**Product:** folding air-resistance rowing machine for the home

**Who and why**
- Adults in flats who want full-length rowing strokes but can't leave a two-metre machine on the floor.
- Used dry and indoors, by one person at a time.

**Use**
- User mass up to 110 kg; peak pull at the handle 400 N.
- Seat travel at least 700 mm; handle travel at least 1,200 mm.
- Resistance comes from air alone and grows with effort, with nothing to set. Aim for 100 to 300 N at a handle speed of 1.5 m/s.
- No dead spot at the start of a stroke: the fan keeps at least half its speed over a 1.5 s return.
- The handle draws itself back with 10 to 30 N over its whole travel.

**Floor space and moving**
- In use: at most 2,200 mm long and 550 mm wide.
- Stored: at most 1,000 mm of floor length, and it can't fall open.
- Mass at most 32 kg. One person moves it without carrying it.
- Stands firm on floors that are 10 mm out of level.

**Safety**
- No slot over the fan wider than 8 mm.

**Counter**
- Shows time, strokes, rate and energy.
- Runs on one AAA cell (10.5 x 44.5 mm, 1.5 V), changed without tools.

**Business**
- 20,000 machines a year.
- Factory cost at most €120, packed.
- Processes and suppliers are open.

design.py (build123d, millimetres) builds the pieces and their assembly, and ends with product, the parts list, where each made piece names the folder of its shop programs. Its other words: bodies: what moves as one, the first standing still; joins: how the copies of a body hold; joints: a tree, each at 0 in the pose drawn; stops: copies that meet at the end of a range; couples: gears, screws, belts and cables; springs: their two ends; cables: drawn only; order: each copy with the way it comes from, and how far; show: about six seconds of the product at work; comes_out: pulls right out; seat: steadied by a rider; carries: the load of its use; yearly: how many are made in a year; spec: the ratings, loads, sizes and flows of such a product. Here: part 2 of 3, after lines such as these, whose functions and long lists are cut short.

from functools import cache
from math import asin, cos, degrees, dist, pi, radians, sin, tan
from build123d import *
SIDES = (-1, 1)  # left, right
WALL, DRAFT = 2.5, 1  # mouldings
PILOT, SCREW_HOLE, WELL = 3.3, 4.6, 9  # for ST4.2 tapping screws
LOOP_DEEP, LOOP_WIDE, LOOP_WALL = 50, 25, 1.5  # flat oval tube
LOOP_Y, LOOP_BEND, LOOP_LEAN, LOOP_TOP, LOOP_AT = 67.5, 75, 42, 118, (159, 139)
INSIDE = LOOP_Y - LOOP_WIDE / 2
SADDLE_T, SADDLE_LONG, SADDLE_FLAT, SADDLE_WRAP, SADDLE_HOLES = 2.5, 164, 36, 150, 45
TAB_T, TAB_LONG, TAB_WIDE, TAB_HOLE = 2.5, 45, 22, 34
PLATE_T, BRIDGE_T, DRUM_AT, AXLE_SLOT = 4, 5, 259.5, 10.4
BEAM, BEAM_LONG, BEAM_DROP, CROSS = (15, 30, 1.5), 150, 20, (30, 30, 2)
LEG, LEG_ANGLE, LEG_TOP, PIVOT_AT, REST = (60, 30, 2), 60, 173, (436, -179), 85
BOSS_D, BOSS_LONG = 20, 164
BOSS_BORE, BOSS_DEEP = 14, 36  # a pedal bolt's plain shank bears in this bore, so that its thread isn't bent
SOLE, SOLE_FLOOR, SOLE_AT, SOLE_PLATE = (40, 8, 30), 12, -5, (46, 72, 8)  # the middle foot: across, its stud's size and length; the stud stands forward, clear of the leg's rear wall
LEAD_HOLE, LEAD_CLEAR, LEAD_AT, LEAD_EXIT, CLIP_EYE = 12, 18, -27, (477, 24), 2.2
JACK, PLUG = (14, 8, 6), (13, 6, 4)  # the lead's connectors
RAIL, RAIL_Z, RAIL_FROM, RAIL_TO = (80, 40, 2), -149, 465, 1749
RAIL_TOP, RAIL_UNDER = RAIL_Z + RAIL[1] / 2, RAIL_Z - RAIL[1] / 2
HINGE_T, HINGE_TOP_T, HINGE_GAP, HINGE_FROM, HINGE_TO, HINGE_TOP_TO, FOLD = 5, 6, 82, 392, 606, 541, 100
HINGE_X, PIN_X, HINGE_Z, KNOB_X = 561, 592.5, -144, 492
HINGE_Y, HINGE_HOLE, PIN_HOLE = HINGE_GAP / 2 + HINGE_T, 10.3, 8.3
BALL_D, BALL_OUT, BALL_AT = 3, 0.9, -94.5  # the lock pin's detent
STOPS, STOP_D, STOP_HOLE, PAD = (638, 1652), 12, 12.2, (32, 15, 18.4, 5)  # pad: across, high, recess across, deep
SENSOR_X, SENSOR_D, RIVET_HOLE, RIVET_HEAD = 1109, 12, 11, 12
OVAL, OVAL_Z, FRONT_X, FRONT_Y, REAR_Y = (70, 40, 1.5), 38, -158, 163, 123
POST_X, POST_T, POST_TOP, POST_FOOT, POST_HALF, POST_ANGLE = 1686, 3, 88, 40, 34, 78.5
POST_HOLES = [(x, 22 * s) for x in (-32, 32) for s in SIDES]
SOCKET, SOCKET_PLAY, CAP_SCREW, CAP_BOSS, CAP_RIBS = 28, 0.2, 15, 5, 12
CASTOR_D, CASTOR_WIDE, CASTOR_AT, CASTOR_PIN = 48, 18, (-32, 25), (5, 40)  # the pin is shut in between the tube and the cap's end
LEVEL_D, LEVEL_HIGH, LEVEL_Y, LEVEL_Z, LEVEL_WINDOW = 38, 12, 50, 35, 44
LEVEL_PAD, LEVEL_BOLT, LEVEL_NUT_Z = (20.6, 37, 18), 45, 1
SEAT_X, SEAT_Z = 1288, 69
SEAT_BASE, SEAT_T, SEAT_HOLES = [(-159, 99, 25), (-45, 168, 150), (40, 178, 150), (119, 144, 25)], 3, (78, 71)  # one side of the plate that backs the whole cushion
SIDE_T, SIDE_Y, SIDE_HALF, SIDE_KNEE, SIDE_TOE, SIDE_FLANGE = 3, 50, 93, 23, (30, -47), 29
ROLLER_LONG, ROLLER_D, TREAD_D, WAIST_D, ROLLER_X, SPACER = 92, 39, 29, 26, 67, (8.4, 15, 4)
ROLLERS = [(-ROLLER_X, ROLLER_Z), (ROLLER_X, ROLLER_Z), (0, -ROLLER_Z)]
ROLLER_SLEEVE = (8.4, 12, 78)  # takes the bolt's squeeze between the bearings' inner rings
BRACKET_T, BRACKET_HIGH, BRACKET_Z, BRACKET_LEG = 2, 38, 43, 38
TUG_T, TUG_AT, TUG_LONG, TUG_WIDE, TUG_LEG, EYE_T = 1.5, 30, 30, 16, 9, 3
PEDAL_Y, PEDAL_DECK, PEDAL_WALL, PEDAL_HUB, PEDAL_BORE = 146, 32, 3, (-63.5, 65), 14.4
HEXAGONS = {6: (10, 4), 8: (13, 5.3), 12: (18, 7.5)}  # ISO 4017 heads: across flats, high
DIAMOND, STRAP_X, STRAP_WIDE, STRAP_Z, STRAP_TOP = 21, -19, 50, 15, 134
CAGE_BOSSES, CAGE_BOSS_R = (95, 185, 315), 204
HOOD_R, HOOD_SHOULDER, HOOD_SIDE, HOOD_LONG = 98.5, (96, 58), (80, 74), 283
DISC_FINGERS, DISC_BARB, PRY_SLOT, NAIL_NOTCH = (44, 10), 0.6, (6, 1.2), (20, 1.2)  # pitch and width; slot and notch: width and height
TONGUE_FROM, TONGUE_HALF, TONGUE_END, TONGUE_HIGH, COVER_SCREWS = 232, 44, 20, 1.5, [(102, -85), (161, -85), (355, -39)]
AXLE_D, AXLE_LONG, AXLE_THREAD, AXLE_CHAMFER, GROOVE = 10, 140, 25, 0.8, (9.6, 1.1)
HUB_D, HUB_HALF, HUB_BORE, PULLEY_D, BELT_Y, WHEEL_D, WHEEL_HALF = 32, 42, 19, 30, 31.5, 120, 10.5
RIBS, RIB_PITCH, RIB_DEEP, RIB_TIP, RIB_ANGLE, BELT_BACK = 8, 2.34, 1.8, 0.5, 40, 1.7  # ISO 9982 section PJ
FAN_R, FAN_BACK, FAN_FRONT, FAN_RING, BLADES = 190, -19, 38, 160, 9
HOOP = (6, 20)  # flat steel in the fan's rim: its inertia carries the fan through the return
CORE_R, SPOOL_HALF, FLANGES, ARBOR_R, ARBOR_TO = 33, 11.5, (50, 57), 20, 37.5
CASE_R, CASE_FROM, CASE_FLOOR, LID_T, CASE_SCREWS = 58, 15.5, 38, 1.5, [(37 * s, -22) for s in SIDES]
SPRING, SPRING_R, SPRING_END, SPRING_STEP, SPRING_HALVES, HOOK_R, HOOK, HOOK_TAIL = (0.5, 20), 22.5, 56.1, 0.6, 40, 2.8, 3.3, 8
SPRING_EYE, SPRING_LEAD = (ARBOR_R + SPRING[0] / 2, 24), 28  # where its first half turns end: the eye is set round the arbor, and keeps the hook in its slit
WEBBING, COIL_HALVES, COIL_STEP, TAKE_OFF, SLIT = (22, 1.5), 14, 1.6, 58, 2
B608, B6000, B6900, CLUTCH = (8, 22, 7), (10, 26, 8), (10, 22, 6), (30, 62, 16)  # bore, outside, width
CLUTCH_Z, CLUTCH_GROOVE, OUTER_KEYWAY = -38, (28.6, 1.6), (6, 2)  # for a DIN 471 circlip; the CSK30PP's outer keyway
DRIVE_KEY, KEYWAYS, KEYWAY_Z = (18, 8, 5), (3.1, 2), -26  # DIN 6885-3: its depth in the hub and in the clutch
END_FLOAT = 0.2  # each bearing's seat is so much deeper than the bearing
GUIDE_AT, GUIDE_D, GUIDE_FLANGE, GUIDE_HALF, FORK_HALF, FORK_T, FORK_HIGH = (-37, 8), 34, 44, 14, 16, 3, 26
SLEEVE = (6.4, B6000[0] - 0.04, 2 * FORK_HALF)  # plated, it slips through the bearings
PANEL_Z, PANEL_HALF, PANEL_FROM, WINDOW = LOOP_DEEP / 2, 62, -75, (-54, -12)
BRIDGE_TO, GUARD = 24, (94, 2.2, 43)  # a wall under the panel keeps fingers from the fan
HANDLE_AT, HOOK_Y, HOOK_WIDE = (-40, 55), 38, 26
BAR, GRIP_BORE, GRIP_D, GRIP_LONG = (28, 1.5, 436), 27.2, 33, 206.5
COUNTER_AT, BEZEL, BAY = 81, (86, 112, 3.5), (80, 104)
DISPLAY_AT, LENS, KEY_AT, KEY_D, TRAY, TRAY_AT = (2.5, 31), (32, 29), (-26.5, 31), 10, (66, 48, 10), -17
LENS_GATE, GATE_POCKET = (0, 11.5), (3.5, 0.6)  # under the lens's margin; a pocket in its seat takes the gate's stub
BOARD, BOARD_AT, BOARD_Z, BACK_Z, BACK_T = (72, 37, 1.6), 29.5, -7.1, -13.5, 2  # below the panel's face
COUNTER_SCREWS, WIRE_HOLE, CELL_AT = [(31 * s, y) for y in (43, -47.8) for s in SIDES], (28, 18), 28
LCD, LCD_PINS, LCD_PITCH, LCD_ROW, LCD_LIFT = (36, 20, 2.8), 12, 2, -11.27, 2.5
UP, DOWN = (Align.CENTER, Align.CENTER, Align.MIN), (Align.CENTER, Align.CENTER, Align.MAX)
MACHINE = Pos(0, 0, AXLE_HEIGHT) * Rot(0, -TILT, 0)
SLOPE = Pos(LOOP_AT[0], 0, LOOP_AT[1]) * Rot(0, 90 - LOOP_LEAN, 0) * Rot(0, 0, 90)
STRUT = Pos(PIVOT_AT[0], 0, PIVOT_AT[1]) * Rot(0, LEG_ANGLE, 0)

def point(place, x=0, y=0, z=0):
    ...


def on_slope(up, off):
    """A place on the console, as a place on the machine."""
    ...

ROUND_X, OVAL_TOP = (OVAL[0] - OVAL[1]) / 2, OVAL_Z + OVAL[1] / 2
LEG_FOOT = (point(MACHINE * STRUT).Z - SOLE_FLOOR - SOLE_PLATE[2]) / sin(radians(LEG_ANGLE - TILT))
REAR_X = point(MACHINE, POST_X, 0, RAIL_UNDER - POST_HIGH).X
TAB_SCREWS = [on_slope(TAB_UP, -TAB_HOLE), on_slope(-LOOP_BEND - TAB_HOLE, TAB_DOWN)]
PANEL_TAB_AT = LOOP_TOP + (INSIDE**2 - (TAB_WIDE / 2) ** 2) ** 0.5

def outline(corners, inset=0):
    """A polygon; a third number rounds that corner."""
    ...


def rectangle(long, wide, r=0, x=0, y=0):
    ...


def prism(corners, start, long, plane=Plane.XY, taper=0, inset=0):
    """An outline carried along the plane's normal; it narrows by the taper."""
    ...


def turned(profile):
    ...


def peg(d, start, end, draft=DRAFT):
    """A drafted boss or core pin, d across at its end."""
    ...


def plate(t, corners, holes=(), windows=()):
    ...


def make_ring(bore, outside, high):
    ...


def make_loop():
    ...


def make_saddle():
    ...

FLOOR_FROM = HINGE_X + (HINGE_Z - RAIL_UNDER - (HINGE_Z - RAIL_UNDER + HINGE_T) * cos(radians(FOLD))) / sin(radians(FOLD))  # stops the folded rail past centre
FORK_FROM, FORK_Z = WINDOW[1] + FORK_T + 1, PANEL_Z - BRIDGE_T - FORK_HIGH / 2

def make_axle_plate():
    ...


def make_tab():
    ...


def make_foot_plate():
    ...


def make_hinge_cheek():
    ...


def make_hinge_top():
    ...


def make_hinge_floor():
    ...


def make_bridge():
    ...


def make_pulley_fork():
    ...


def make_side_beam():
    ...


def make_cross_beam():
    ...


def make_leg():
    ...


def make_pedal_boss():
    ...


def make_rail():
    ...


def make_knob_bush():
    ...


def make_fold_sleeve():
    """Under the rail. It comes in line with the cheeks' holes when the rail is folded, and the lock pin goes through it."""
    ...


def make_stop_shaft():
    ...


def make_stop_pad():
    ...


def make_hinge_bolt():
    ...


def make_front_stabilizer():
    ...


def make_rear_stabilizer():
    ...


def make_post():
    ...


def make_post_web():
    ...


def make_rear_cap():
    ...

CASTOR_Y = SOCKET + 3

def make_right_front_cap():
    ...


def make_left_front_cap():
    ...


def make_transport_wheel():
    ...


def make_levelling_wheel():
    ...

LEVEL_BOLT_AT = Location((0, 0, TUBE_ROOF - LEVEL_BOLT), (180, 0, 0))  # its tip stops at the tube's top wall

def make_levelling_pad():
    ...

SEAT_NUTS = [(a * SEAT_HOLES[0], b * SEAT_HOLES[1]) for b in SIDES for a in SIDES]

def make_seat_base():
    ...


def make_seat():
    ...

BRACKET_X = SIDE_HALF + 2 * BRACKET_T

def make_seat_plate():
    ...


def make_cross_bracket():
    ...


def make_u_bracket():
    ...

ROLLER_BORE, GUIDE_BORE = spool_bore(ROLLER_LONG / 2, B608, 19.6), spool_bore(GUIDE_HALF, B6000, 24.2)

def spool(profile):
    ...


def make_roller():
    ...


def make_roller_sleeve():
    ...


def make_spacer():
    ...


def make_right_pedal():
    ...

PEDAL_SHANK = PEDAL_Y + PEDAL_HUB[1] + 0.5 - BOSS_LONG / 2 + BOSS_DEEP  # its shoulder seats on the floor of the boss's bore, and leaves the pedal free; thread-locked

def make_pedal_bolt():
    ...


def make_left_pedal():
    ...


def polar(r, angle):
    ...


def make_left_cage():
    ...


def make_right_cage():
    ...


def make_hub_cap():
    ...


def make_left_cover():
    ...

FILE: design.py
def make_right_cover():
    return mirror(make_left_cover(), Plane.XY)

# Drive
def make_axle():
    with BuildPart() as part:
        Cylinder(AXLE_D / 2, AXLE_LONG)
        chamfer(part.edges().filter_by(GeomType.CIRCLE), AXLE_CHAMFER)
        with Locations((0, 0, HUB_HALF), (0, 0, -HUB_HALF - GROOVE[1])):  # for DIN 471 circlips
            add(make_ring(GROOVE[0], AXLE_D + 1, GROOVE[1]), mode=Mode.SUBTRACT)
    return part.part


def belt_ribs(root):
    """The zigzag of the belt's ribs as (r, z), whose tips lie at root."""
    top = RIB_TIP / 2 + RIB_DEEP * tan(radians(RIB_ANGLE / 2))
    return [(r, z + dz) for z in RIB_Z for r, dz in ((root + RIB_DEEP, -top), (root, -RIB_TIP / 2), (root, RIB_TIP / 2), (root + RIB_DEEP, top))]


RIB_Z = [(k - (RIBS - 1) / 2) * RIB_PITCH - BELT_Y for k in range(RIBS)]
FAN_STEP, DRUM_STEP, CLUTCH_SEAT, HUB_SEAT = FAN_BACK - 2, CLUTCH_Z + CLUTCH[2], CLUTCH[0] - 0.02, B6900[1] - 0.01
HUB_FLOOR = HUB_HALF - B6900[2] - END_FLOAT


def hub(small, step, grooves=()):
    """Seats for two 6900 bearings; the right end is turned down."""
    seat = HUB_SEAT / 2
    return turned([(seat, -HUB_HALF), (small / 2 - 0.5, -HUB_HALF), (small / 2, 0.5 - HUB_HALF), *grooves, (small / 2, step), (HUB_D / 2, step), (HUB_D / 2, HUB_HALF - 0.5), (HUB_D / 2 - 0.5, HUB_HALF),
                   (seat, HUB_HALF), (seat, HUB_FLOOR), (HUB_BORE / 2, HUB_FLOOR), (HUB_BORE / 2, -HUB_FLOOR), (seat, -HUB_FLOOR)])


def make_fan_hub():
    return hub(PULLEY_D, FAN_STEP, belt_ribs(PULLEY_D / 2 - RIB_DEEP))


KEY_SEAT = Plane((CLUTCH_SEAT / 2 - KEYWAYS[0], 0, KEYWAY_Z), x_dir=(0, 0, 1), z_dir=(1, 0, 0)).location


def make_drum_hub():
    """The clutch slips on, so that it doesn't squeeze the bearing under it; a key drives it and a circlip keeps it."""
    with BuildPart() as part:
        add(hub(CLUTCH_SEAT, DRUM_STEP))
        with Locations((0, 0, CLUTCH_Z - CLUTCH_GROOVE[1])):
            add(make_ring(CLUTCH_GROOVE[0], HUB_D, CLUTCH_GROOVE[1]), mode=Mode.SUBTRACT)
        add(make_drive_key().moved(KEY_SEAT), mode=Mode.SUBTRACT)
    return part.part


HOOP_R, HOOP_Z = FAN_R - WALL - HOOP[0] / 2, FAN_BACK + 3


def make_fan_hoop():
    return make_ring(2 * HOOP_R - HOOP[0], 2 * HOOP_R + HOOP[0], HOOP[1])


def make_fan():
    """Moulded round its hub and its hoop. The hoop is drilled to balance it; those holes are left out."""
    r, back, front, rim = HUB_D / 2, HOOP_Z, HOOP_Z + HOOP[1], HOOP_R - HOOP[0] / 2 - WALL
    with BuildPart() as blade:  # curved back, thinner toward its free edge
        for z, t in ((FAN_BACK, 4), (FAN_FRONT, 2)):
            with BuildSketch(Plane.XY.offset(z)):
                SlotArc(Edge.make_three_point_arc((r + 2.5, 0), (105, 6), (FAN_R - 7, -30)), t)
        loft(ruled=True)
    with BuildPart() as part:
        add(turned([(r, FAN_BACK), (50, FAN_BACK), (50, back), (r + 4, back, 1.5), (r + 3, FAN_FRONT), (r, FAN_FRONT)]))
        add(turned([(FAN_RING, FAN_BACK), (FAN_R, FAN_BACK), (FAN_R - 0.4, front), (rim + 0.4, front), (rim, back), (FAN_RING, back)]))
        with PolarLocations(0, BLADES):
            add(blade.part)
        add(make_fan_hoop().moved(Pos(0, 0, HOOP_Z)), mode=Mode.SUBTRACT)
    return part.part


def drum_pockets():
    with BuildPart() as part:
        add(turned([(HUB_D / 2 + 2.4, -SPOOL_HALF - WALL), (CORE_R - 2.6, -SPOOL_HALF - WALL), (CORE_R - 3, SPOOL_HALF), (HUB_D / 2 + 2.8, SPOOL_HALF)]))
        with PolarLocations(0, 6, 30):
            add(prism(rectangle(CORE_R, 2.4, 0, CORE_R / 2), SPOOL_HALF, -30, taper=0.5), mode=Mode.SUBTRACT)
        slit = rectangle(FLANGES[0] - CORE_R + 10, SLIT + 0.5, 0, (FLANGES[0] + CORE_R) / 2)  # open through the small flange: the strap's sewn end slides in from the side
        add(prism(slit, -SPOOL_HALF - WALL, 2 * SPOOL_HALF + WALL - 0.5, taper=0.5))
    return part.part


def make_drum():
    r, outer = HUB_D / 2, SPOOL_HALF + WALL
    with BuildPart() as part:
        add(turned([(r, -outer), (FLANGES[0], -outer), (FLANGES[0], -SPOOL_HALF - 0.6), (CORE_R, -SPOOL_HALF), (CORE_R, SPOOL_HALF), (FLANGES[1], SPOOL_HALF + 0.7), (FLANGES[1], outer),
                    (ARBOR_R, outer), (ARBOR_R - 0.4, ARBOR_TO), (r, ARBOR_TO)]))
        add(drum_pockets(), mode=Mode.SUBTRACT)
        add(prism(rectangle(8, SLIT + 0.4, 0, ARBOR_R - 1, HOOK_R + SLIT / 2 - SPRING[0] / 2), ARBOR_TO, CASE_FROM - ARBOR_TO, taper=0.5), mode=Mode.SUBTRACT)  # takes the spring's hook
    return part.part


SPRING_ENDS = [SPRING_R, *SPRING_EYE, SPRING_LEAD, *[SPRING_END - k * SPRING_STEP for k in range(SPRING_HALVES, -1, -1)]]
SPRING_RADII = [(a + b) / 2 for a, b in zip(SPRING_ENDS, SPRING_ENDS[1:])]


def make_spring():
    """Half turns, with a hook at each end. It runs clockwise outward, so that the pull winds it tighter."""
    with BuildPart() as part:
        with BuildLine() as path:
            line = Line((SPRING_R - HOOK_R - HOOK, HOOK_R), (SPRING_R - HOOK_R, HOOK_R))
            for r, angle in [(HOOK_R, -90), *[(r, -180) for r in SPRING_RADII], (HOOK_R, 180)]:
                line = JernArc(line @ 1, line % 1, r, angle)
            Line(line @ 1, line @ 1 + (line % 1) * HOOK_TAIL)
        with BuildSketch(Plane((SPRING_R - HOOK_R - HOOK, HOOK_R, 0), x_dir=(0, 1, 0), z_dir=(1, 0, 0))):
            Rectangle(*SPRING)
        sweep(path=path.wire())
    return part.part


LID_R, LID_HOLE, LID_SEAT = CASE_R + WALL / 2, ARBOR_R + 1.5, CASE_FROM + LID_T
SPRING_Z, CASE_HUB = (LID_SEAT + CASE_FLOOR) / 2, HUB_HALF + GROOVE[1]


def case_room():
    return turned([(0, CASE_FROM), (LID_R, CASE_FROM), (LID_R, LID_SEAT), (CASE_R, LID_SEAT), (CASE_R - 0.4, CASE_FLOOR, 0.5), (LID_HOLE, CASE_FLOOR), (LID_HOLE - 0.5, CASE_HUB), (0, CASE_HUB)])


def make_spring_lid():
    return make_ring(2 * LID_HOLE, 2 * LID_R, LID_T)


def make_spring_case():
    """Its hub centres it on the axle, and stays between the circlip and the inner nut."""
    top, nut = CASE_FLOOR + WALL, INSIDE - PLATE_T - 5.1
    with BuildPart() as part:
        add(turned([(0, CASE_FROM), (CASE_R + WALL + 0.2, CASE_FROM), (CASE_R + WALL - 0.3, top, 2), (LID_HOLE + WALL, top), (LID_HOLE + WALL - 0.5, nut, 2), (0, nut)]))
        add(case_room(), mode=Mode.SUBTRACT)
        Hole(AXLE_SLOT / 2)
        with Locations(*CASE_SCREWS):
            add(peg(9, top, INSIDE - PLATE_T))
            add(peg(PILOT - 0.1, INSIDE - PLATE_T, top, 0.5), mode=Mode.SUBTRACT)
        add(case_slit(), mode=Mode.SUBTRACT)
    return part.part


def case_slit():
    return prism(rectangle(8, 3, 0, CASE_R + 1, -HOOK_R - 0.4), CASE_FROM, CASE_FLOOR - CASE_FROM, taper=0.5)


WHEEL_SEAT = CLUTCH[1] / 2 - 0.045


def make_belt_wheel():
    """Its rim is grooved for the belt. The clutch is pressed in against a shoulder."""
    r, low, high = WHEEL_D / 2, -BELT_Y - WHEEL_HALF, -BELT_Y + WHEEL_HALF
    rim, boss = r - RIB_DEEP - 2.7, WHEEL_SEAT + 3
    with BuildPart() as part:
        add(turned([(r, low), *belt_ribs(r - RIB_DEEP), (r, high), (rim + 0.2, high), (rim, 1.5 - BELT_Y, 1), (boss + 0.2, 1.5 - BELT_Y, 1), (boss, DRUM_STEP), (WHEEL_SEAT + 0.5, DRUM_STEP),
                    (WHEEL_SEAT, DRUM_STEP - 1), (WHEEL_SEAT, CLUTCH_Z), (WHEEL_SEAT - 2.5, CLUTCH_Z), (WHEEL_SEAT - 2.4, low), (boss, low), (boss + 0.2, -1.5 - BELT_Y, 1), (rim, -1.5 - BELT_Y, 1), (rim + 0.2, low)]))
        with PolarLocations((rim + boss) / 2, 8, 22.5):
            for way in (1, -1):
                add(prism(rectangle(rim - boss + 2, 2, 0), -BELT_Y, way * (WHEEL_HALF - 2.5), taper=DRAFT))
        with Locations((CLUTCH[1] / 2, 0, CLUTCH_Z)):  # a key for the clutch's outer ring
            Box(2 * OUTER_KEYWAY[1] - 0.2, OUTER_KEYWAY[0], CLUTCH[2], align=UP)
    return part.part


def make_guide_pulley():
    return spool([(GUIDE_D / 2 - 1, 0), (GUIDE_D / 2 - 1, GUIDE_HALF - 2.5), (GUIDE_FLANGE / 2, GUIDE_HALF - 2), (GUIDE_FLANGE / 2, GUIDE_HALF - 0.3), (GUIDE_D / 2, GUIDE_HALF), *GUIDE_BORE])


def make_pulley_sleeve():
    return make_ring(*SLEEVE)


# Console and counter
HOOK_TOP = [(-6, 0), (-16, 27.5, 3), (-26, 27.5), (-55, 16, 3), (-72, 0)]

def hook_body(wall=0):
    """A hook of the handle rest, or the room in it."""
    base = PANEL_Z + WALL
    with BuildPart() as part:
        add(prism([(HOOK_TOP[0][0] + 3, -8), *[(y, z, 3 + 0.2 * wall) if r else (y, z) for y, z, *r in HOOK_TOP[1:-1]], (HOOK_TOP[-1][0] - 8.5, -8)], -20, 40, Plane.YZ, inset=wall).moved(Pos(0, 0, base)))
        add(prism(rectangle(HOOK_WIDE - 2 * wall, 120, 1, 0, HANDLE_AT[0]), PANEL_Z, 35, taper=3), mode=Mode.INTERSECT)
        with Locations(Location((0, *HANDLE_AT), (0, 90, 0))):
            Cylinder(GRIP_D / 2 + wall, 40, mode=Mode.SUBTRACT)
        if wall:
            add(peg(15, 60, PANEL_Z - 1).moved(Pos(0, HANDLE_AT[0])), mode=Mode.SUBTRACT)
        else:
            add(prism(rectangle(40, 70, 1, 0, HANDLE_AT[0]), PANEL_Z, 40), mode=Mode.INTERSECT)
    return part.part


FINGER_Z = PANEL_Z + WALL + BACK_Z + BACK_T
BARB_Z = FINGER_Z + 1


def panel_fingers():
    """They spring over the counter's back, and their 30 degree ramps let it out again for a new cell."""
    x = BAY[0] / 2
    return [prism([(s * u, z) for u, z in ((x, PANEL_Z + 1), (x + 1.4, PANEL_Z + 1), (x + 1.2, FINGER_Z - 0.5), (x, FINGER_Z - 0.5), (x - 0.9, BARB_Z), (x, BARB_Z + 2.4))], -COUNTER_AT - 5, 10, Plane.XZ) for s in SIDES]


def make_panel():
    with BuildPart() as part:
        add(prism([(-PANEL_HALF, PANEL_FROM, 1), (PANEL_HALF, PANEL_FROM, 1), *[(s * PANEL_HALF, LOOP_TOP + PANEL_HALF, PANEL_HALF - 0.5) for s in (1, -1)]], PANEL_Z, WALL))
        with Locations(*[(s * HOOK_Y, 0) for s in SIDES]):
            add(hook_body())
            add(hook_body(WALL), mode=Mode.SUBTRACT)
            add(peg(10.4, 60, PANEL_Z + WALL).moved(Pos(0, HANDLE_AT[0])), mode=Mode.SUBTRACT)
            with Locations((0, HANDLE_AT[0])):
                Hole(2.75)
        for window in (rectangle(*BAY, 3, 0, COUNTER_AT), rectangle(2 * FORK_HALF + 4, WINDOW[1] - WINDOW[0], 3, 0, sum(WINDOW) / 2)):
            add(prism(window, PANEL_Z, WALL), mode=Mode.SUBTRACT)
        with BuildPart():  # skirts close the corners over the loop's bends
            with Locations(*[(s * (PANEL_HALF - 1.5), 0) for s in SIDES]):
                add(prism(rectangle(WALL, 70, 0, 0, -41), PANEL_Z, -18, taper=DRAFT))
            add(prism([(-20, PANEL_Z), (PANEL_FROM + 1, PANEL_Z), (-57, 9)], -70, 140, Plane.YZ), mode=Mode.INTERSECT)
        add(panel_fingers())
        add(prism(rectangle(*GUARD[:2], 0, 0, BRIDGE_TO + GUARD[1] / 2 + 0.6), PANEL_Z, -GUARD[2], taper=0.5))
        with Locations((0, PANEL_TAB_AT - TAB_HOLE)):
            add(peg(8.4, PANEL_Z, LOOP_WIDE / 2))
            add(peg(PILOT - 0.1, LOOP_WIDE / 2, PANEL_Z, 0.5), mode=Mode.SUBTRACT)
    return part.part


def counter_tray(wall=0):
    return prism(rectangle(TRAY[0] + 2 * wall, TRAY[1] + 2 * wall, 2 + wall, 0, TRAY_AT), BEZEL[2] - wall / 2, -TRAY[2] - wall / 2, taper=2)


CASE_WALLS, CASE_ROOF = rectangle(BAY[0] - 0.3, BAY[1] - 0.3, 3), BEZEL[2] - 2.2


def counter_room():
    return prism(CASE_WALLS, BACK_Z + BACK_T, CASE_ROOF - BACK_Z - BACK_T, taper=DRAFT, inset=1.8)


def counter_notch():
    """Under the thumb rest, for a fingernail."""
    return prism(rectangle(NAIL_NOTCH[0], BEZEL[1] - BAY[1], 0, 0, -BEZEL[1] / 2), 0, NAIL_NOTCH[1], taper=DRAFT)


def make_counter_case():
    floor, roof, board_top = BACK_Z + BACK_T, CASE_ROOF, BOARD_Z + BOARD[2]
    with BuildPart() as part:
        add([prism(rectangle(*BEZEL[:2], 3), 0, 1.3), prism(rectangle(*BEZEL[:2], 3), 1.3, BEZEL[2] - 1.3, taper=30)])
        add(prism(CASE_WALLS, 0, floor, taper=DRAFT))
        add([counter_room(), counter_notch()], mode=Mode.SUBTRACT)
        add(counter_tray(2))
        add(counter_tray(), mode=Mode.SUBTRACT)
        with BuildPart():  # two curved ribs cross the tray
            for y in (TRAY_AT + 42, TRAY_AT + 26):
                add(turned([(39, -TRAY[2] + BEZEL[2]), (41.4, -TRAY[2] + BEZEL[2]), (41.1, 2), (39.3, 2)]).moved(Pos(0, y - 2)))
            add(counter_tray(1), mode=Mode.INTERSECT)
        add(prism(rectangle(38, 20, 1, 0, -BEZEL[1] / 2), BEZEL[2] - 1, 2), mode=Mode.SUBTRACT)  # thumb rest
        add(prism(rectangle(LENS[0] + 0.2, LENS[1] + 0.2, 2.1, *DISPLAY_AT), BEZEL[2] - 1, 2), mode=Mode.SUBTRACT)
        add(prism(rectangle(LENS[0] - 3, 17, 1, *DISPLAY_AT), 0, BEZEL[2]), mode=Mode.SUBTRACT)
        with Locations(Pos(*DISPLAY_AT, BEZEL[2] - 1) * Pos(LENS_GATE)):
            add(peg(GATE_POCKET[0], 0, -GATE_POCKET[1]), mode=Mode.SUBTRACT)
        with Locations(KEY_AT):
            Hole(KEY_D / 2 + 0.2)
        for x, y in COUNTER_SCREWS:
            with Locations((x, y)):
                add(peg(5, roof, board_top if y > 0 else floor))
                add(peg(1.7, BOARD_Z if y > 0 else floor, roof, 0.5), mode=Mode.SUBTRACT)
        for s in SIDES:  # the panel's fingers enter here
            add(prism(rectangle(5, 12, 0, s * BAY[0] / 2), floor, -floor, taper=DRAFT), mode=Mode.SUBTRACT)
    return part.part


def make_counter_back():
    with BuildPart() as part:
        add(prism(rectangle(BAY[0] - 0.6, BAY[1] - 0.6, 3), 0, BACK_T))
        with Locations(*COUNTER_SCREWS[:2]):  # these clamp the board
            add(peg(6, BACK_T, BOARD_Z - BACK_Z))
        with Locations(*COUNTER_SCREWS):
            add(peg(2.5, BOARD_Z - BACK_Z, 0), mode=Mode.SUBTRACT)
        with Locations(WIRE_HOLE):
            Hole(3)
    return part.part


def make_lens():
    with BuildPart() as part:
        add(prism(rectangle(*LENS, 2), 0, 4, taper=2))
        with Locations(Location((0, 0, 3.4 - 60), (0, 90, 0))):
            Cylinder(60, 2 * LENS[0], mode=Mode.INTERSECT)
    return part.part


def make_key():
    return turned([(0, 0), (1.2, 0), (1.3, 3.5), (3.5, 3.5), (3.6, 0), (KEY_D / 2 + 1.5, 0), (KEY_D / 2 + 1.5, 1.2), (KEY_D / 2, 1.2), (KEY_D / 2 - 0.1, 5, 0.8), (0, 5)])


LCD_HOLES = [(DISPLAY_AT[0] + (k - (LCD_PINS - 1) / 2) * LCD_PITCH, DISPLAY_AT[1] - BOARD_AT + LCD_ROW) for k in range(LCD_PINS)]
WIRE_PADS = [(WIRE_HOLE[0] - 3 + 2 * k, WIRE_HOLE[1]) for k in range(4)]  # cell plus, cell minus, and the sensor's two
BOARD_SCREWS = [(x, y - BOARD_AT) for x, y in COUNTER_SCREWS if y > 0]


def make_board():
    return plate(BOARD[2], rectangle(*BOARD[:2], 1), [(x, y, 3.2) for x, y in BOARD_SCREWS] + [(x, y, 0.9) for x, y in LCD_HOLES] + [(x, y - BOARD_AT, 0.9) for x, y in WIRE_PADS])


def make_handlebar():
    return make_ring(BAR[0] - 2 * BAR[1], BAR[0], BAR[2])


def make_grip():
    return make_ring(GRIP_BORE, GRIP_D, GRIP_LONG)


# Bought parts
def make_nut(d, flats, high):
    with BuildPart() as part:
        with BuildSketch():
            RegularPolygon(flats / 2, 6, major_radius=False)
            Circle(d / 2, mode=Mode.SUBTRACT)
        extrude(amount=high)
    return part.part


def make_lock_nut(d, flats, high, collar):
    with BuildPart() as part:
        add([make_nut(d, flats, high), make_ring(d, flats - 1, high + collar)])
    return part.part


def make_weld_nut():
    with BuildPart() as part:
        add([make_nut(8, 14, 6.5), turned([(4, 0), (5.5, 0), (5.5, 15, 1), (0, 15), (0, 13.5), (4, 13.5)])])
    return part.part


def make_flange_nut():
    with BuildPart() as part:
        add([make_nut(AXLE_D, 15, 10), turned([(5, 0), (10.9, 0), (10.9, 1.5), (7.4, 3), (5, 3)])])
    return part.part


def make_hex_bolt(d, long):
    flats, head = HEXAGONS[d]
    with BuildPart() as part:
        with BuildSketch():
            RegularPolygon(flats / 2, 6, major_radius=False)
        extrude(amount=head)
        Cylinder(d / 2, long, align=DOWN)
    return part.part


def make_button_screw(d, long):
    across, head, key = {5: (9.5, 2.75, 3), 6: (10.5, 3.3, 4), 8: (14, 4.4, 5)}[d]
    with BuildPart() as part:
        add(turned([(0, -long), (d / 2, -long), (d / 2, 0), (across / 2, 0), (across / 2, 0.55 * head, 0.25 * d), (0.62 * key, head), (0, head)]))
        with BuildSketch(Plane.XY.offset(head)):
            RegularPolygon(key / 2, 6, major_radius=False)
        extrude(amount=-0.6 * head, mode=Mode.SUBTRACT)
    return part.part


def make_pan_screw(d, long, tip=0.12):
    r, head = {2.2: (2.1, 1.8), 4: (4, 3.1), 4.2: (4, 3.1)}[d]
    with BuildPart() as part:
        add(turned([(0, -long), (d / 2 - tip * d, -long), (d / 2, 2 * tip * d - long), (d / 2, 0), (r, 0), (r, head, 0.4 * d), (0, head)]))
        with Locations((0, 0, head)):
            for angle in (0, 90):
                Box(d, 0.2 * d, head, rotation=(0, 0, angle), mode=Mode.SUBTRACT)
    return part.part


def make_tapping_screw(d, long):
    return make_pan_screw(d, long, 0.4)


def make_inner_ring(bore, outside, wide):
    return make_ring(bore, bore + 0.32 * (outside - bore), wide)


def make_outer_ring(bore, outside, wide):
    shield, race = bore / 2 + 0.16 * (outside - bore) + 0.05, outside / 2 - 0.14 * (outside - bore)
    return turned([(shield, 0.3), (race, 0.3), (race, 0), (outside / 2, 0), (outside / 2, wide), (race, wide), (race, wide - 0.3), (shield, wide - 0.3)])


def make_clutch_inner():
    with BuildPart() as part:
        add(make_inner_ring(*CLUTCH))
        with Locations((CLUTCH[0] / 2, 0)):
            Box(2 * KEYWAYS[1], DRIVE_KEY[1], CLUTCH[2], align=UP, mode=Mode.SUBTRACT)
    return part.part


def make_clutch_outer():
    with BuildPart() as part:
        add(make_outer_ring(*CLUTCH))
        with Locations((CLUTCH[1] / 2, 0)):
            Box(2 * OUTER_KEYWAY[1], OUTER_KEYWAY[0], CLUTCH[2], align=UP, mode=Mode.SUBTRACT)
    return part.part


def make_drive_key():
    with BuildPart() as part:
        with BuildSketch():
            SlotOverall(*DRIVE_KEY[:2])
        extrude(amount=DRIVE_KEY[2])
    return part.part


def make_circlip(groove, t, wide, lug, gap):
    with BuildPart() as part:
        with BuildSketch():
            with Locations((0, 0.2 * wide)):
                Circle(groove / 2 + 0.8 * wide)
            with Locations((0, -groove / 2 - lug / 2 + 1)):
                RectangleRounded(gap + 6, lug + 1.5, 1)
            Circle(groove / 2, mode=Mode.SUBTRACT)
            Rectangle(gap, groove, align=(Align.CENTER, Align.MAX), mode=Mode.SUBTRACT)
        extrude(amount=t)
    return part.part


def make_rivet_nut():
    return turned([(4.5, 0), (RIVET_HEAD / 2, 0), (RIVET_HOLE / 2, 0.5), (RIVET_HOLE / 2, 13), (4, 13), (4, 4), (4.5, 4)])


def make_eye_bolt(eye):
    with BuildPart() as part:
        add(make_ring(eye, 18, EYE_T))
        with Locations((0, 10, 0)):
            Box(6, 7, EYE_T, align=UP)
        with Locations(Location((0, 13, EYE_T / 2), (-90, 0, 0))):
            Cylinder(3, 29, align=UP)
    return part.part


def make_belt():
    small, large = PULLEY_D / 2 - RIB_DEEP, WHEEL_D / 2 - RIB_DEEP
    lean, edge = degrees(asin((large - small) / DRUM_AT)), RIBS * RIB_PITCH / 2
    ends = [[Vector(x) + Vector(polar(r, s * (90 + lean))) for s in SIDES] for x, r in (((0, 0), small), ((DRUM_AT, 0), large))]
    section = [(RIB_DEEP, -edge - BELT_Y), *belt_ribs(0), (RIB_DEEP, edge - BELT_Y), (RIB_DEEP + BELT_BACK, edge - BELT_Y), (RIB_DEEP + BELT_BACK, -edge - BELT_Y)]
    with BuildPart() as part:
        with BuildLine() as path:
            ThreePointArc(ends[0][1], (-small, 0), ends[0][0])
            Line(ends[0][0], ends[1][0])
            ThreePointArc(ends[1][0], (DRUM_AT + large, 0), ends[1][1])
            Line(ends[1][1], ends[0][1])
        with BuildSketch(Plane(ends[0][1], x_dir=ends[0][1], z_dir=polar(1, lean))):
            add(outline(section))
        sweep(path=path.wire())
    return part.part


COIL = [(CORE_R + (WEBBING[1] + k * COIL_STEP) / 2, 180 if k < COIL_HALVES else TAKE_OFF) for k in range(COIL_HALVES + 1)]  # radius, angle


def make_strap_coil():
    with BuildPart() as part:
        with BuildSketch():
            with BuildLine():
                line = CenterArc((0, 0), COIL[0][0], 0, 180)
                for r, angle in COIL[1:]:
                    line = JernArc(line @ 1, line % 1, r, angle)
            trace(line_width=WEBBING[1])
            with Locations((CORE_R - 2, 0)):
                Rectangle(4 + 2 * WEBBING[1], WEBBING[1])
            with Locations((CORE_R - 6, 0)):  # the sewn end, too thick to pass the slit
                Circle(2.9)
        extrude(amount=WEBBING[0] / 2, both=True)
    return part.part


def make_pedal_strap():
    loop = rectangle(130.6, STRAP_TOP - STRAP_Z, 3, 2.3, (STRAP_TOP + STRAP_Z - WEBBING[1]) / 2)
    loop = loop[:2] + [(y, z, 64) for y, z, _ in loop[2:]]
    with BuildPart() as part:
        with BuildSketch(Plane.YZ):  # the end laps over the near side
            add(outline(loop, -1.5))
            with Locations((-65, 60)):
                Rectangle(40, 84, mode=Mode.INTERSECT)
            add(outline(loop))
            add(outline(loop, 1.5), mode=Mode.SUBTRACT)
        extrude(amount=STRAP_WIDE / 2, both=True)
    return part.part


def make_knob():
    with BuildPart() as part:
        add(turned([(0, -30), (6, -30), (6, 0), (8, 0), (8, 15), (12, 15), (12, 31), (29, 31), (29, 46, 2), (0, 46)]))
        with PolarLocations(35, 8):
            Cylinder(9, 50, align=UP, mode=Mode.SUBTRACT)
    return part.part


def make_middle_foot():
    across, stud, long = SOLE
    return turned([(0, -SOLE_FLOOR), (across / 2, -SOLE_FLOOR), (across / 2, 0, 1.5), (stud / 2, 0), (stud / 2, long), (0, long)])


def make_lock_pin():
    with BuildPart() as part:
        add(turned([(0, -102), (3, -102), (4, -101), (4, 0), (6, 0), (6, 10, 1), (0, 10)]))
        with Locations(Location((0, 0.5, BALL_AT), (-90, 0, 0))):  # for the sprung ball
            Cylinder(BALL_D / 2 + 0.05, 4, align=UP, mode=Mode.SUBTRACT)
        with Locations(Location((0, 0, 6), (90, 0, 0))):
            Hole(1.9)
    return part.part


def make_pin_ball():
    with BuildPart() as part:
        Sphere(BALL_D / 2)
    return part.part


def make_pull_ring():
    with BuildPart() as part:
        Torus(15, 0.9, rotation=(0, 90, 0))
    return part.part


def make_rail_plug():
    inside = rectangle(RAIL[0] - 2 * RAIL[2] + 0.06, RAIL[1] - 2 * RAIL[2] + 0.06, 1)
    with BuildPart() as part:
        add([prism(rectangle(*RAIL[:2], 3), 0, 2), prism(inside, 0, -15)])
        add(prism(rectangle(RAIL[0] - 8, RAIL[1] - 8, 1), 0, -15), mode=Mode.SUBTRACT)
    return part.part


def make_bar_plug():
    r = BAR[0] / 2 - BAR[1] + 0.048
    return turned([(0, 2), (15, 2, 1), (15, 0), (r, 0), (r, -13), (r - 2, -13), (r - 2, 0), (0, 0)])


def make_grommet():
    r = LEAD_HOLE / 2
    return turned([(4, 2), (r + 2, 2, 1), (r + 2, 0), (r, 0), (r, -2), (r + 2, -2), (r + 2, -4, 1), (4, -4)])


def make_lead_clip():
    with BuildPart() as part:
        Box(13, 13, 1.5, align=UP)
        Box(6, 6, 4, align=UP)
        with Locations((0, 0, CLIP_EYE)):
            Box(6, 2.2, 1, mode=Mode.SUBTRACT)
    return part.part


def make_lead_socket():
    with BuildPart() as part:
        Box(*JACK, align=UP)
        with Locations((PLUG[0] / 2, 0, JACK[2] / 2)):
            Box(*PLUG, mode=Mode.SUBTRACT)
    return part.part


def make_lead_plug():
    return prism(rectangle(PLUG[1] + 0.06, PLUG[2] + 0.06, 0, 0, JACK[2] / 2), 0, PLUG[0], Plane.YZ)


def make_sensor():
    r, wall = SENSOR_D / 2 - 0.1, RAIL[2] + 0.1
    with BuildPart() as part:  # its slit skirt snaps behind the rail's wall
        add(turned([(9.5, 0), (r, 0), (r, -wall), (r + 0.45, -wall), (r - 0.3, -8), (r - 1, -8), (r - 0.8, 0), (3, 0), (3, -22), (0, -22), (0, 3), (9.5, 3, 1)]))
        with PolarLocations(r, 4):
            Box(4, 2, 9, align=DOWN, mode=Mode.SUBTRACT)
    return part.part


def make_lcd():
    with BuildPart() as part:
        Box(*LCD, align=UP)
        with Locations((0, LCD_ROW, 1.5)):
            with GridLocations(LCD_PITCH, 0, LCD_PINS, 1):
                Box(0.6, 0.3, 7, align=DOWN)
                with Locations((0, 0.8)):
                    Box(0.6, 1.6, 1, align=DOWN)
    return part.part


def make_switch_body():
    # a 6 x 6 x 5 surface-mount tactile switch, without its terminals
    with BuildPart() as part:
        Box(6, 6, 3.5, align=UP)
        with Locations((0, 0, 2.4)):
            Cylinder(1.85, 2, align=UP, mode=Mode.SUBTRACT)
    return part.part


def make_switch_button():
    return turned([(0, 2.7), (1.75, 2.7), (1.75, 5), (0, 5)])


def make_cell_holder():
    with BuildPart() as part:
        Box(52, 13, 12, align=UP)
        with Locations((0, 0, 6.65)):  # its lips close over the cell
            Cylinder(5.3, 44.3, rotation=(0, 90, 0), mode=Mode.SUBTRACT)
            Box(44.3, 9.6, 12, align=UP, mode=Mode.SUBTRACT)
    return part.part


def make_cell():
    return turned([(0, 0), (5.15, 0), (5.15, 43.1), (1.85, 43.1), (1.85, 44.3), (0, 44.3)])


# Places
def facing(x, y, z, side):
    """On the machine, y out from the middle on that side: z looks outward and y up."""
    return MACHINE * Pos(x, side * y, z) * Rot(0, 0, 90 + 90 * side) * Rot(90, 0, 0)


def lift(z):
    return Pos(0, 0, z)


FLIP = Rot(180, 0, 0)
DESK, SHIN = MACHINE * SLOPE, MACHINE * STRUT
MIDDLE_FOOT = Pos(point(SHIN, LEG_FOOT).X + SOLE_AT, 0, SOLE_FLOOR)
FAN, DRUM = facing(0, 0, 0, -1), facing(DRUM_AT, 0, 0, -1)
GUIDE, HANDLE = [facing(x, 0, z, -1) for x, z in (on_slope(*GUIDE_AT), on_slope(*HANDLE_AT))]
CARRIAGE = MACHINE * Pos(SEAT_X, 0, RAIL_Z)
COUNTER = DESK * Pos(0, COUNTER_AT, PANEL_Z + WALL)
ON_BOARD = COUNTER * lift(BOARD_Z + BOARD[2])
HOLDER = COUNTER * Pos(-8, CELL_AT, BACK_Z) * FLIP
CROSS_BEAM = SHIN * Pos(-LEG_TOP - CROSS[1] / 2, 0, 0) * Rot(0, -90, 0) * Rot(0, 0, 90)
POST_AT = MACHINE * Pos(POST_X, 0, RAIL_UNDER) * FLIP
REAR_CAPS = [Pos(REAR_X, s * REAR_Y, 0) * Rot(0, 0, 90 - 90 * s) for s in SIDES]
CASTORS = [Pos(FRONT_X + CASTOR_AT[0], s * (FRONT_Y + SOCKET), CASTOR_AT[1]) * Rot(-90 * s, 0, 0) for s in SIDES]
LEVELS = [cap * Pos(0, LEVEL_Y) for cap in REAR_CAPS]
AXLE_ENDS = [facing(x, 0, 0, s) for x in (0, DRUM_AT) for s in SIDES]
ROLLER_ENDS = [facing(SEAT_X + x, 0, RAIL_Z + z, s) for x, z in ROLLERS for s in SIDES]
GUIDE_ENDS = [GUIDE, GUIDE * FLIP]
ROLLER_GRIPS = [SIDE_Y + SIDE_T + t for t in (BRACKET_T, BRACKET_T, EYE_T)]

EYES = [facing(0, INSIDE, 0, s) * Rot(0, 0, -90 * s) for s in SIDES] + [end * lift(SIDE_Y + SIDE_T) for end in ROLLER_ENDS[4:]]
TUGS = [eye * Pos(0, TUG_AT + TUG_T, EYE_T / 2) * Rot(-90, 0, 0) for eye in EYES]
PADS = [facing(x, RAIL[0] / 2, RAIL_Z, s) for x in STOPS for s in SIDES]

SHAFT_ENDS = [p * lift(PAD[1] - PAD[3]) for p in PADS] + [facing(HINGE_X, HINGE_Y, HINGE_Z, 1)]  # these screws are thread-locked
SADDLE_NUTS = [Pos(FRONT_X, s * SADDLE_HOLES, OVAL_TOP) for s in SIDES]
POST_NUTS = [POST_AT * Pos(x, y) for x, y in POST_HOLES]
LOCKED = [p * lift(POST_T) for p in POST_NUTS] + [CARRIAGE * Pos(x, y, SEAT_Z - SIDE_T) * FLIP for x, y in SEAT_NUTS]  # screws with spring washers
SENSOR = facing(SENSOR_X, RAIL[0] / 2, RAIL_Z, 1)
LOCK_PIN = facing(PIN_X, HINGE_Y, HINGE_Z, -1)
PIN_BALL = LOCK_PIN * Pos(0, 4 + BALL_OUT - BALL_D / 2, BALL_AT)
HINGE, KNOB = facing(HINGE_X, 0, HINGE_Z, -1), MACHINE * Pos(KNOB_X, 0, RAIL_TOP + HINGE_TOP_T)
GROMMETS = [SHIN * Pos(LEAD_AT, 0, LEG[1] / 2), CROSS_BEAM * lift(CROSS[1] / 2), MACHINE * Pos(*LEAD_EXIT, RAIL_UNDER) * FLIP]
CLIPS = [  # in the rail; behind the cross beam; flat on the right axle plate, outside the belt's plane
    MACHINE * Pos(LEAD_EXIT[0] + 20, LEAD_EXIT[1], RAIL_UNDER + RAIL[2]) * Rot(0, 0, 180), SHIN * Pos(-LEG_TOP - CROSS[1] / 2, BELT_Y, CROSS[1] / 2) * Rot(0, 0, 90),
    *[facing(x, PLATE_T - INSIDE, z, -1) * Rot(0, 0, heading) for x, z, heading in ((325, 18, 160), (235, 50, 160), (172, 112, 132))]]
JACKS = [SHIN * Pos(-4, 18, LEG[1] / 2), DESK * Pos(INSIDE, 45) * Rot(0, -90, 0) * Rot(0, 0, 90)]  # at the hinge, and behind the counter


def copies(shape, places):
    return [place * shape for place in places]


if __name__ == "__main__":
    st42, washer8 = make_tapping_screw(4.2, 16), make_ring(8.4, 16, 1.6)
    assembly = Compound(children=[
        DESK * make_loop(),  # Loop-1
        Pos(FRONT_X + ROUND_X, 0, OVAL_TOP + SADDLE_T) * Rot(0, 0, 90) * FLIP * make_saddle(),  # Saddle-1
        *copies(make_axle_plate(), [FAN * lift(INSIDE - PLATE_T), FAN * lift(-INSIDE)]),  # Axle plate
        *copies(make_side_beam(), [DESK * Pos(s * (INSIDE + BEAM[0] / 2), 0, -LOOP_BEND) * Rot(0, 0, -90) * Rot(0, LOOP_LEAN + BEAM_DROP - 90, 0) * Pos(LOOP_BEND + LOOP_DEEP / 2, 0, 0) for s in SIDES]),  # Side beam
        CROSS_BEAM * make_cross_beam(),  # Cross beam-1
        SHIN * make_leg(),  # Leg-1
        *copies(make_pedal_boss(), [SHIN * Pos(x, 0, 0) * Rot(90, 0, 0) for x in (0, REST)]),  # Pedal boss
        Pos(point(SHIN, LEG_FOOT).X, 0, SOLE_FLOOR) * make_foot_plate(),  # Foot plate-1
        MIDDLE_FOOT * make_middle_foot(),  # Middle foot-1
        MACHINE * Pos(KNOB_X, 0, RAIL_TOP) * make_hinge_top(),  # Hinge top-1
        *copies(make_hinge_cheek(), [facing(HINGE_X, y, HINGE_Z, -1) for y in (HINGE_GAP / 2, -HINGE_Y)]),  # Hinge cheek
        MACHINE * Pos((FLOOR_FROM + HINGE_TO) / 2, 0, RAIL_UNDER - HINGE_T) * make_hinge_floor(),  # Hinge floor-1
        DESK * lift(PANEL_Z - BRIDGE_T) * make_bridge(),  # Bridge-1
        DESK * Pos(0, FORK_FROM, FORK_Z) * Rot(90, 0, 0) * Rot(0, 0, -90) * make_pulley_fork(),  # Pulley fork-1
        *copies(make_tab(), [*[FAN * Pos(x, y, z) * Rot(0, 0, turn) * Pos(-TAB_HOLE, 0) for (x, y), turn in zip(TAB_SCREWS, (LOOP_LEAN + 180, LOOP_LEAN - 90)) for z in (INSIDE - TAB_T, -INSIDE)], DESK * Pos(0, PANEL_TAB_AT, LOOP_WIDE / 2 - TAB_T) * Rot(0, 0, -90)]),  # Tab
        *copies(make_grommet(), GROMMETS),  # Grommet
        *copies(make_lead_clip(), CLIPS),  # Lead clip
        *copies(make_lead_socket(), JACKS),  # Lead socket
        *copies(make_lead_plug(), JACKS),  # Lead plug
        Pos(FRONT_X, 0, OVAL_Z) * make_front_stabilizer(),  # Front stabilizer-1
        Pos(FRONT_X, -FRONT_Y, 0) * make_left_front_cap(),  # Left front cap-1
        Pos(FRONT_X, FRONT_Y, 0) * make_right_front_cap(),  # Right front cap-1
        *copies(make_transport_wheel(), [p * lift(CASTOR_Y - SOCKET + CASTOR_WIDE / 2 + 1) for p in CASTORS]),  # Transport wheel
        *copies(turned([(0, 0), (CASTOR_PIN[0] / 2, 0), (CASTOR_PIN[0] / 2, CASTOR_PIN[1]), (0, CASTOR_PIN[1])]), CASTORS),  # Wheel pin
        MACHINE * Pos(RAIL_FROM, 0, RAIL_Z) * make_rail(),  # Rail-1
        MACHINE * Pos(KNOB_X, 0, RAIL_UNDER) * make_knob_bush(),  # Knob bush-1
        HINGE * Pos(*polar(PIN_X - HINGE_X, -FOLD), -RAIL[0] / 2) * make_fold_sleeve(),  # Fold sleeve-1
        MACHINE * Pos(RAIL_TO, 0, RAIL_Z) * Plane.YZ.location * make_rail_plug(),  # Rail plug-1
        SENSOR * make_sensor(),  # Reed sensor-1
        *copies(make_stop_shaft(), [facing(x, 0, RAIL_Z, -1) for x in STOPS]),  # Stop shaft
        *copies(make_stop_pad(), PADS),  # Stop pad
        HINGE * lift(HINGE_Y) * make_hinge_bolt(),  # Hinge bolt-1
        LOCK_PIN * make_lock_pin(),  # Lock pin-1
        PIN_BALL * make_pin_ball(),  # Pin ball-1
        LOCK_PIN * lift(20.4) * make_pull_ring(),  # Pull ring-1
        KNOB * make_ring(13, 24, 2.5),  # Knob washer-1
        KNOB * lift(2.5) * make_knob(),  # Knob-1
        POST_AT * make_post(),  # Post-1
        POST_AT * Plane.YZ.location * lift(-POST_T / 2) * make_post_web(),  # Post web-1
        Pos(REAR_X, 0, OVAL_Z) * make_rear_stabilizer(),  # Rear stabilizer-1
        *copies(make_rear_cap(), REAR_CAPS),  # Rear cap
        *copies(make_levelling_wheel(), [p * lift(LEVEL_Z) for p in LEVELS]),  # Levelling wheel
        *copies(make_nut(8, 13, 6.8), [p * lift(LEVEL_Z + LEVEL_NUT_Z) for p in LEVELS]),  # Levelling nut
        *copies(make_hex_bolt(8, LEVEL_BOLT), [p * LEVEL_BOLT_AT for p in LEVELS]),  # Levelling bolt
        *copies(make_levelling_pad(), LEVELS),  # Levelling pad
        CARRIAGE * lift(SEAT_Z) * make_seat(),  # Seat-1
        CARRIAGE * lift(SEAT_Z) * make_seat_base(),  # Seat base-1
        *copies(make_weld_nut(), [CARRIAGE * Pos(x, y, SEAT_Z + SEAT_T) for x, y in SEAT_NUTS]),  # Weld nut
        *copies(make_seat_plate(), [facing(SEAT_X, SIDE_Y, RAIL_Z, s) for s in SIDES]),  # Seat plate
        *copies(make_cross_bracket(), [CARRIAGE * Rot(0, 0, turn) * Pos(BRACKET_X, 0, BRACKET_Z) * Rot(0, -90, 0) for turn in (180, 0)]),  # Cross bracket
        *copies(make_roller(), ROLLER_ENDS[::2]),  # Roller
        *copies(make_inner_ring(*B608), [p * lift(ROLLER_LONG / 2 - B608[2]) for p in ROLLER_ENDS]),  # Roller bearing inner
        *copies(make_outer_ring(*B608), [p * lift(ROLLER_LONG / 2 - B608[2]) for p in ROLLER_ENDS]),  # Roller bearing outer
        *copies(make_roller_sleeve(), [p * lift(-ROLLER_SLEEVE[2] / 2) for p in ROLLER_ENDS[::2]]),  # Roller sleeve
        *copies(make_spacer(), [p * lift(ROLLER_LONG / 2) for p in ROLLER_ENDS]),  # Spacer
        *copies(make_hex_bolt(8, 125), [p * lift(y) for p, y in zip(ROLLER_ENDS[1::2], ROLLER_GRIPS)]),  # Roller bolt
        *copies(make_lock_nut(8, 13, 6.8, 2.4), [p * lift(y + 1.6) for p, y in zip(ROLLER_ENDS[::2], ROLLER_GRIPS)]),  # Roller nut
        facing(SEAT_X - 36, SIDE_Y - 4, RAIL_Z + 2, 1) * turned([(0, 0), (9, 0), (9, 4), (0, 4)]),  # Magnet-1
        *copies(make_eye_bolt(10.2), EYES[:2]),  # Fan eye bolt
        *copies(make_eye_bolt(8.2), EYES[2:]),  # Seat eye bolt
        *copies(make_u_bracket(), [p * FLIP for p in TUGS]),  # U bracket
        *copies(make_ring(6.1, 11.8, 1.6), TUGS),  # Spring washer M6
        *copies(make_nut(6, 10, 5.2), [p * lift(1.6) for p in TUGS]),  # Tension nut
        SHIN * Pos(0, -PEDAL_Y) * make_left_pedal(),  # Left pedal-1
        SHIN * Pos(0, PEDAL_Y) * make_right_pedal(),  # Right pedal-1
        *copies(make_pedal_strap(), [SHIN * Pos(STRAP_X, s * PEDAL_Y) * Rot(0, 0, 90 - 90 * s) for s in SIDES]),  # Pedal strap
        *copies(make_pedal_bolt(), [SHIN * Pos(x, s * (BOSS_LONG / 2 - BOSS_DEEP + PEDAL_SHANK)) * Rot(-90 * s, 0, 0) for x in (0, REST) for s in SIDES]),  # Pedal bolt
        FAN * make_left_cage(),  # Left cage-1
        FAN * make_right_cage(),  # Right cage-1
        *copies(make_hub_cap(), [p * lift(HOOD_SIDE[1]) for p in AXLE_ENDS[:2]]),  # Hub cap
        FAN * make_left_cover(),  # Left cover-1
        FAN * make_right_cover(),  # Right cover-1
        *copies(make_axle(), [FAN, DRUM]),  # Axle
        *copies(make_inner_ring(*B6900), [p * lift(HUB_FLOOR) for p in AXLE_ENDS]),  # Hub bearing inner
        *copies(make_outer_ring(*B6900), [p * lift(HUB_FLOOR) for p in AXLE_ENDS]),  # Hub bearing outer
        *copies(make_circlip(GROOVE[0], 1, 1.8, 3.2, 2.4), [p * lift(HUB_HALF) for p in AXLE_ENDS]),  # Circlip
        *copies(make_nut(AXLE_D, 16, 5), [p * lift(INSIDE - PLATE_T - 5) for p in AXLE_ENDS]),  # Inner nut
        *copies(make_flange_nut(), [p * lift(INSIDE + t) for p, t in zip(AXLE_ENDS, (EYE_T, EYE_T, 0, 0))]),  # Outer nut
        FAN * make_fan_hub(),  # Fan hub-1
        FAN * make_fan(),  # Fan-1
        FAN * lift(HOOP_Z) * make_fan_hoop(),  # Fan hoop-1
        FAN * make_belt(),  # Belt-1
        DRUM * make_drum_hub(),  # Drum hub-1
        DRUM * make_drum(),  # Drum-1
        DRUM * make_strap_coil(),  # Strap coil-1
        DRUM * lift(SPRING_Z) * make_spring(),  # Spiral spring-1
        DRUM * make_spring_case(),  # Spring case-1
        DRUM * lift(CASE_FROM) * make_spring_lid(),  # Spring lid-1
        DRUM * KEY_SEAT * make_drive_key(),  # Drive key-1
        DRUM * lift(CLUTCH_Z) * make_clutch_inner(),  # Clutch inner-1
        DRUM * lift(CLUTCH_Z) * make_clutch_outer(),  # Clutch outer-1
        DRUM * lift(CLUTCH_Z) * FLIP * make_circlip(CLUTCH_GROOVE[0], 1.5, 3.5, 5, 4.2),  # Clutch circlip-1
        DRUM * make_belt_wheel(),  # Belt wheel-1
        GUIDE * make_guide_pulley(),  # Guide pulley-1
        GUIDE * lift(-FORK_HALF) * make_pulley_sleeve(),  # Pulley sleeve-1
        *copies(make_inner_ring(*B6000), [p * lift(GUIDE_HALF - B6000[2]) for p in GUIDE_ENDS]),  # Pulley bearing inner
        *copies(make_outer_ring(*B6000), [p * lift(GUIDE_HALF - B6000[2]) for p in GUIDE_ENDS]),  # Pulley bearing outer
        *copies(make_ring(10.5, 20, 2), [p * lift(GUIDE_HALF) for p in GUIDE_ENDS]),  # Pulley washer
        GUIDE * lift(FORK_HALF + FORK_T) * make_hex_bolt(6, 50),  # Pulley bolt-1
        GUIDE * FLIP * lift(FORK_HALF + FORK_T) * make_ring(6.4, 12, 1.6),  # Washer M6-1
        GUIDE * FLIP * lift(FORK_HALF + FORK_T + 1.6) * make_lock_nut(6, 10, 5.2, 1.8),  # Pulley nut-1
        HANDLE * lift(-BAR[2] / 2) * make_handlebar(),  # Handlebar-1
        *copies(make_grip(), [p * lift(BAR[2] / 2 - GRIP_LONG) for p in (HANDLE, HANDLE * FLIP)]),  # Grip
        *copies(make_bar_plug(), [p * lift(BAR[2] / 2) for p in (HANDLE, HANDLE * FLIP)]),  # Bar plug
        HANDLE * lift(-WEBBING[0] / 2) * make_ring(BAR[0], BAR[0] + 2 * WEBBING[1], WEBBING[0]),  # Strap loop-1
        DESK * make_panel(),  # Panel-1
        COUNTER * make_counter_case(),  # Counter case-1
        COUNTER * lift(BACK_Z) * make_counter_back(),  # Counter back-1
        COUNTER * Pos(*DISPLAY_AT, BEZEL[2] - 1) * make_lens(),  # Lens-1
        COUNTER * Pos(0, BOARD_AT, BOARD_Z) * make_board(),  # Board-1
        ON_BOARD * Pos(*DISPLAY_AT, LCD_LIFT) * make_lcd(),  # LCD-1
        ON_BOARD * Pos(KEY_AT) * make_switch_body(),  # Switch body-1
        ON_BOARD * Pos(KEY_AT) * make_switch_button(),  # Switch button-1
        ON_BOARD * Pos(*KEY_AT, 5) * make_key(),  # Key-1
        HOLDER * make_cell_holder(),  # Cell holder-1

        HOLDER * Pos(-22.15, 0, 6.5) * Rot(0, 90, 0) * make_cell(),  # Cell-1

        *copies(make_tapping_screw(2.2, 13), [COUNTER * Pos(x, y, BACK_Z) * FLIP for x, y in COUNTER_SCREWS]),  # Counter screw
        *copies(make_button_screw(5, 8), [DESK * Pos(s * HOOK_Y, HANDLE_AT[0], PANEL_Z + WALL) for s in SIDES]),  # Panel screw
        *copies(make_tapping_screw(4.2, 13), [DESK * Pos(0, PANEL_TAB_AT - TAB_HOLE, LOOP_WIDE / 2 - TAB_T) * FLIP, *[facing(DRUM_AT + x, INSIDE, z, -1) for x, z in CASE_SCREWS]]),  # Short screw
        *copies(make_pan_screw(4, 8), [facing(x, INSIDE + WALL, z, s) for s in SIDES for x, z in COVER_SCREWS]),  # Cover screw
        *copies(st42, [*[facing(x, INSIDE, z, s) for s in SIDES for x, z in TAB_SCREWS], *[FAN * Pos(*polar(CAGE_BOSS_R, a), -WALL) * FLIP for a in CAGE_BOSSES]]),  # Cage screw
        *copies(make_tapping_screw(4.2, 19), [Pos(x, s * (y + CAP_SCREW), CAP_BOSS) * FLIP for x, y in ((FRONT_X, FRONT_Y), (REAR_X, REAR_Y)) for s in SIDES]),  # Cap screw
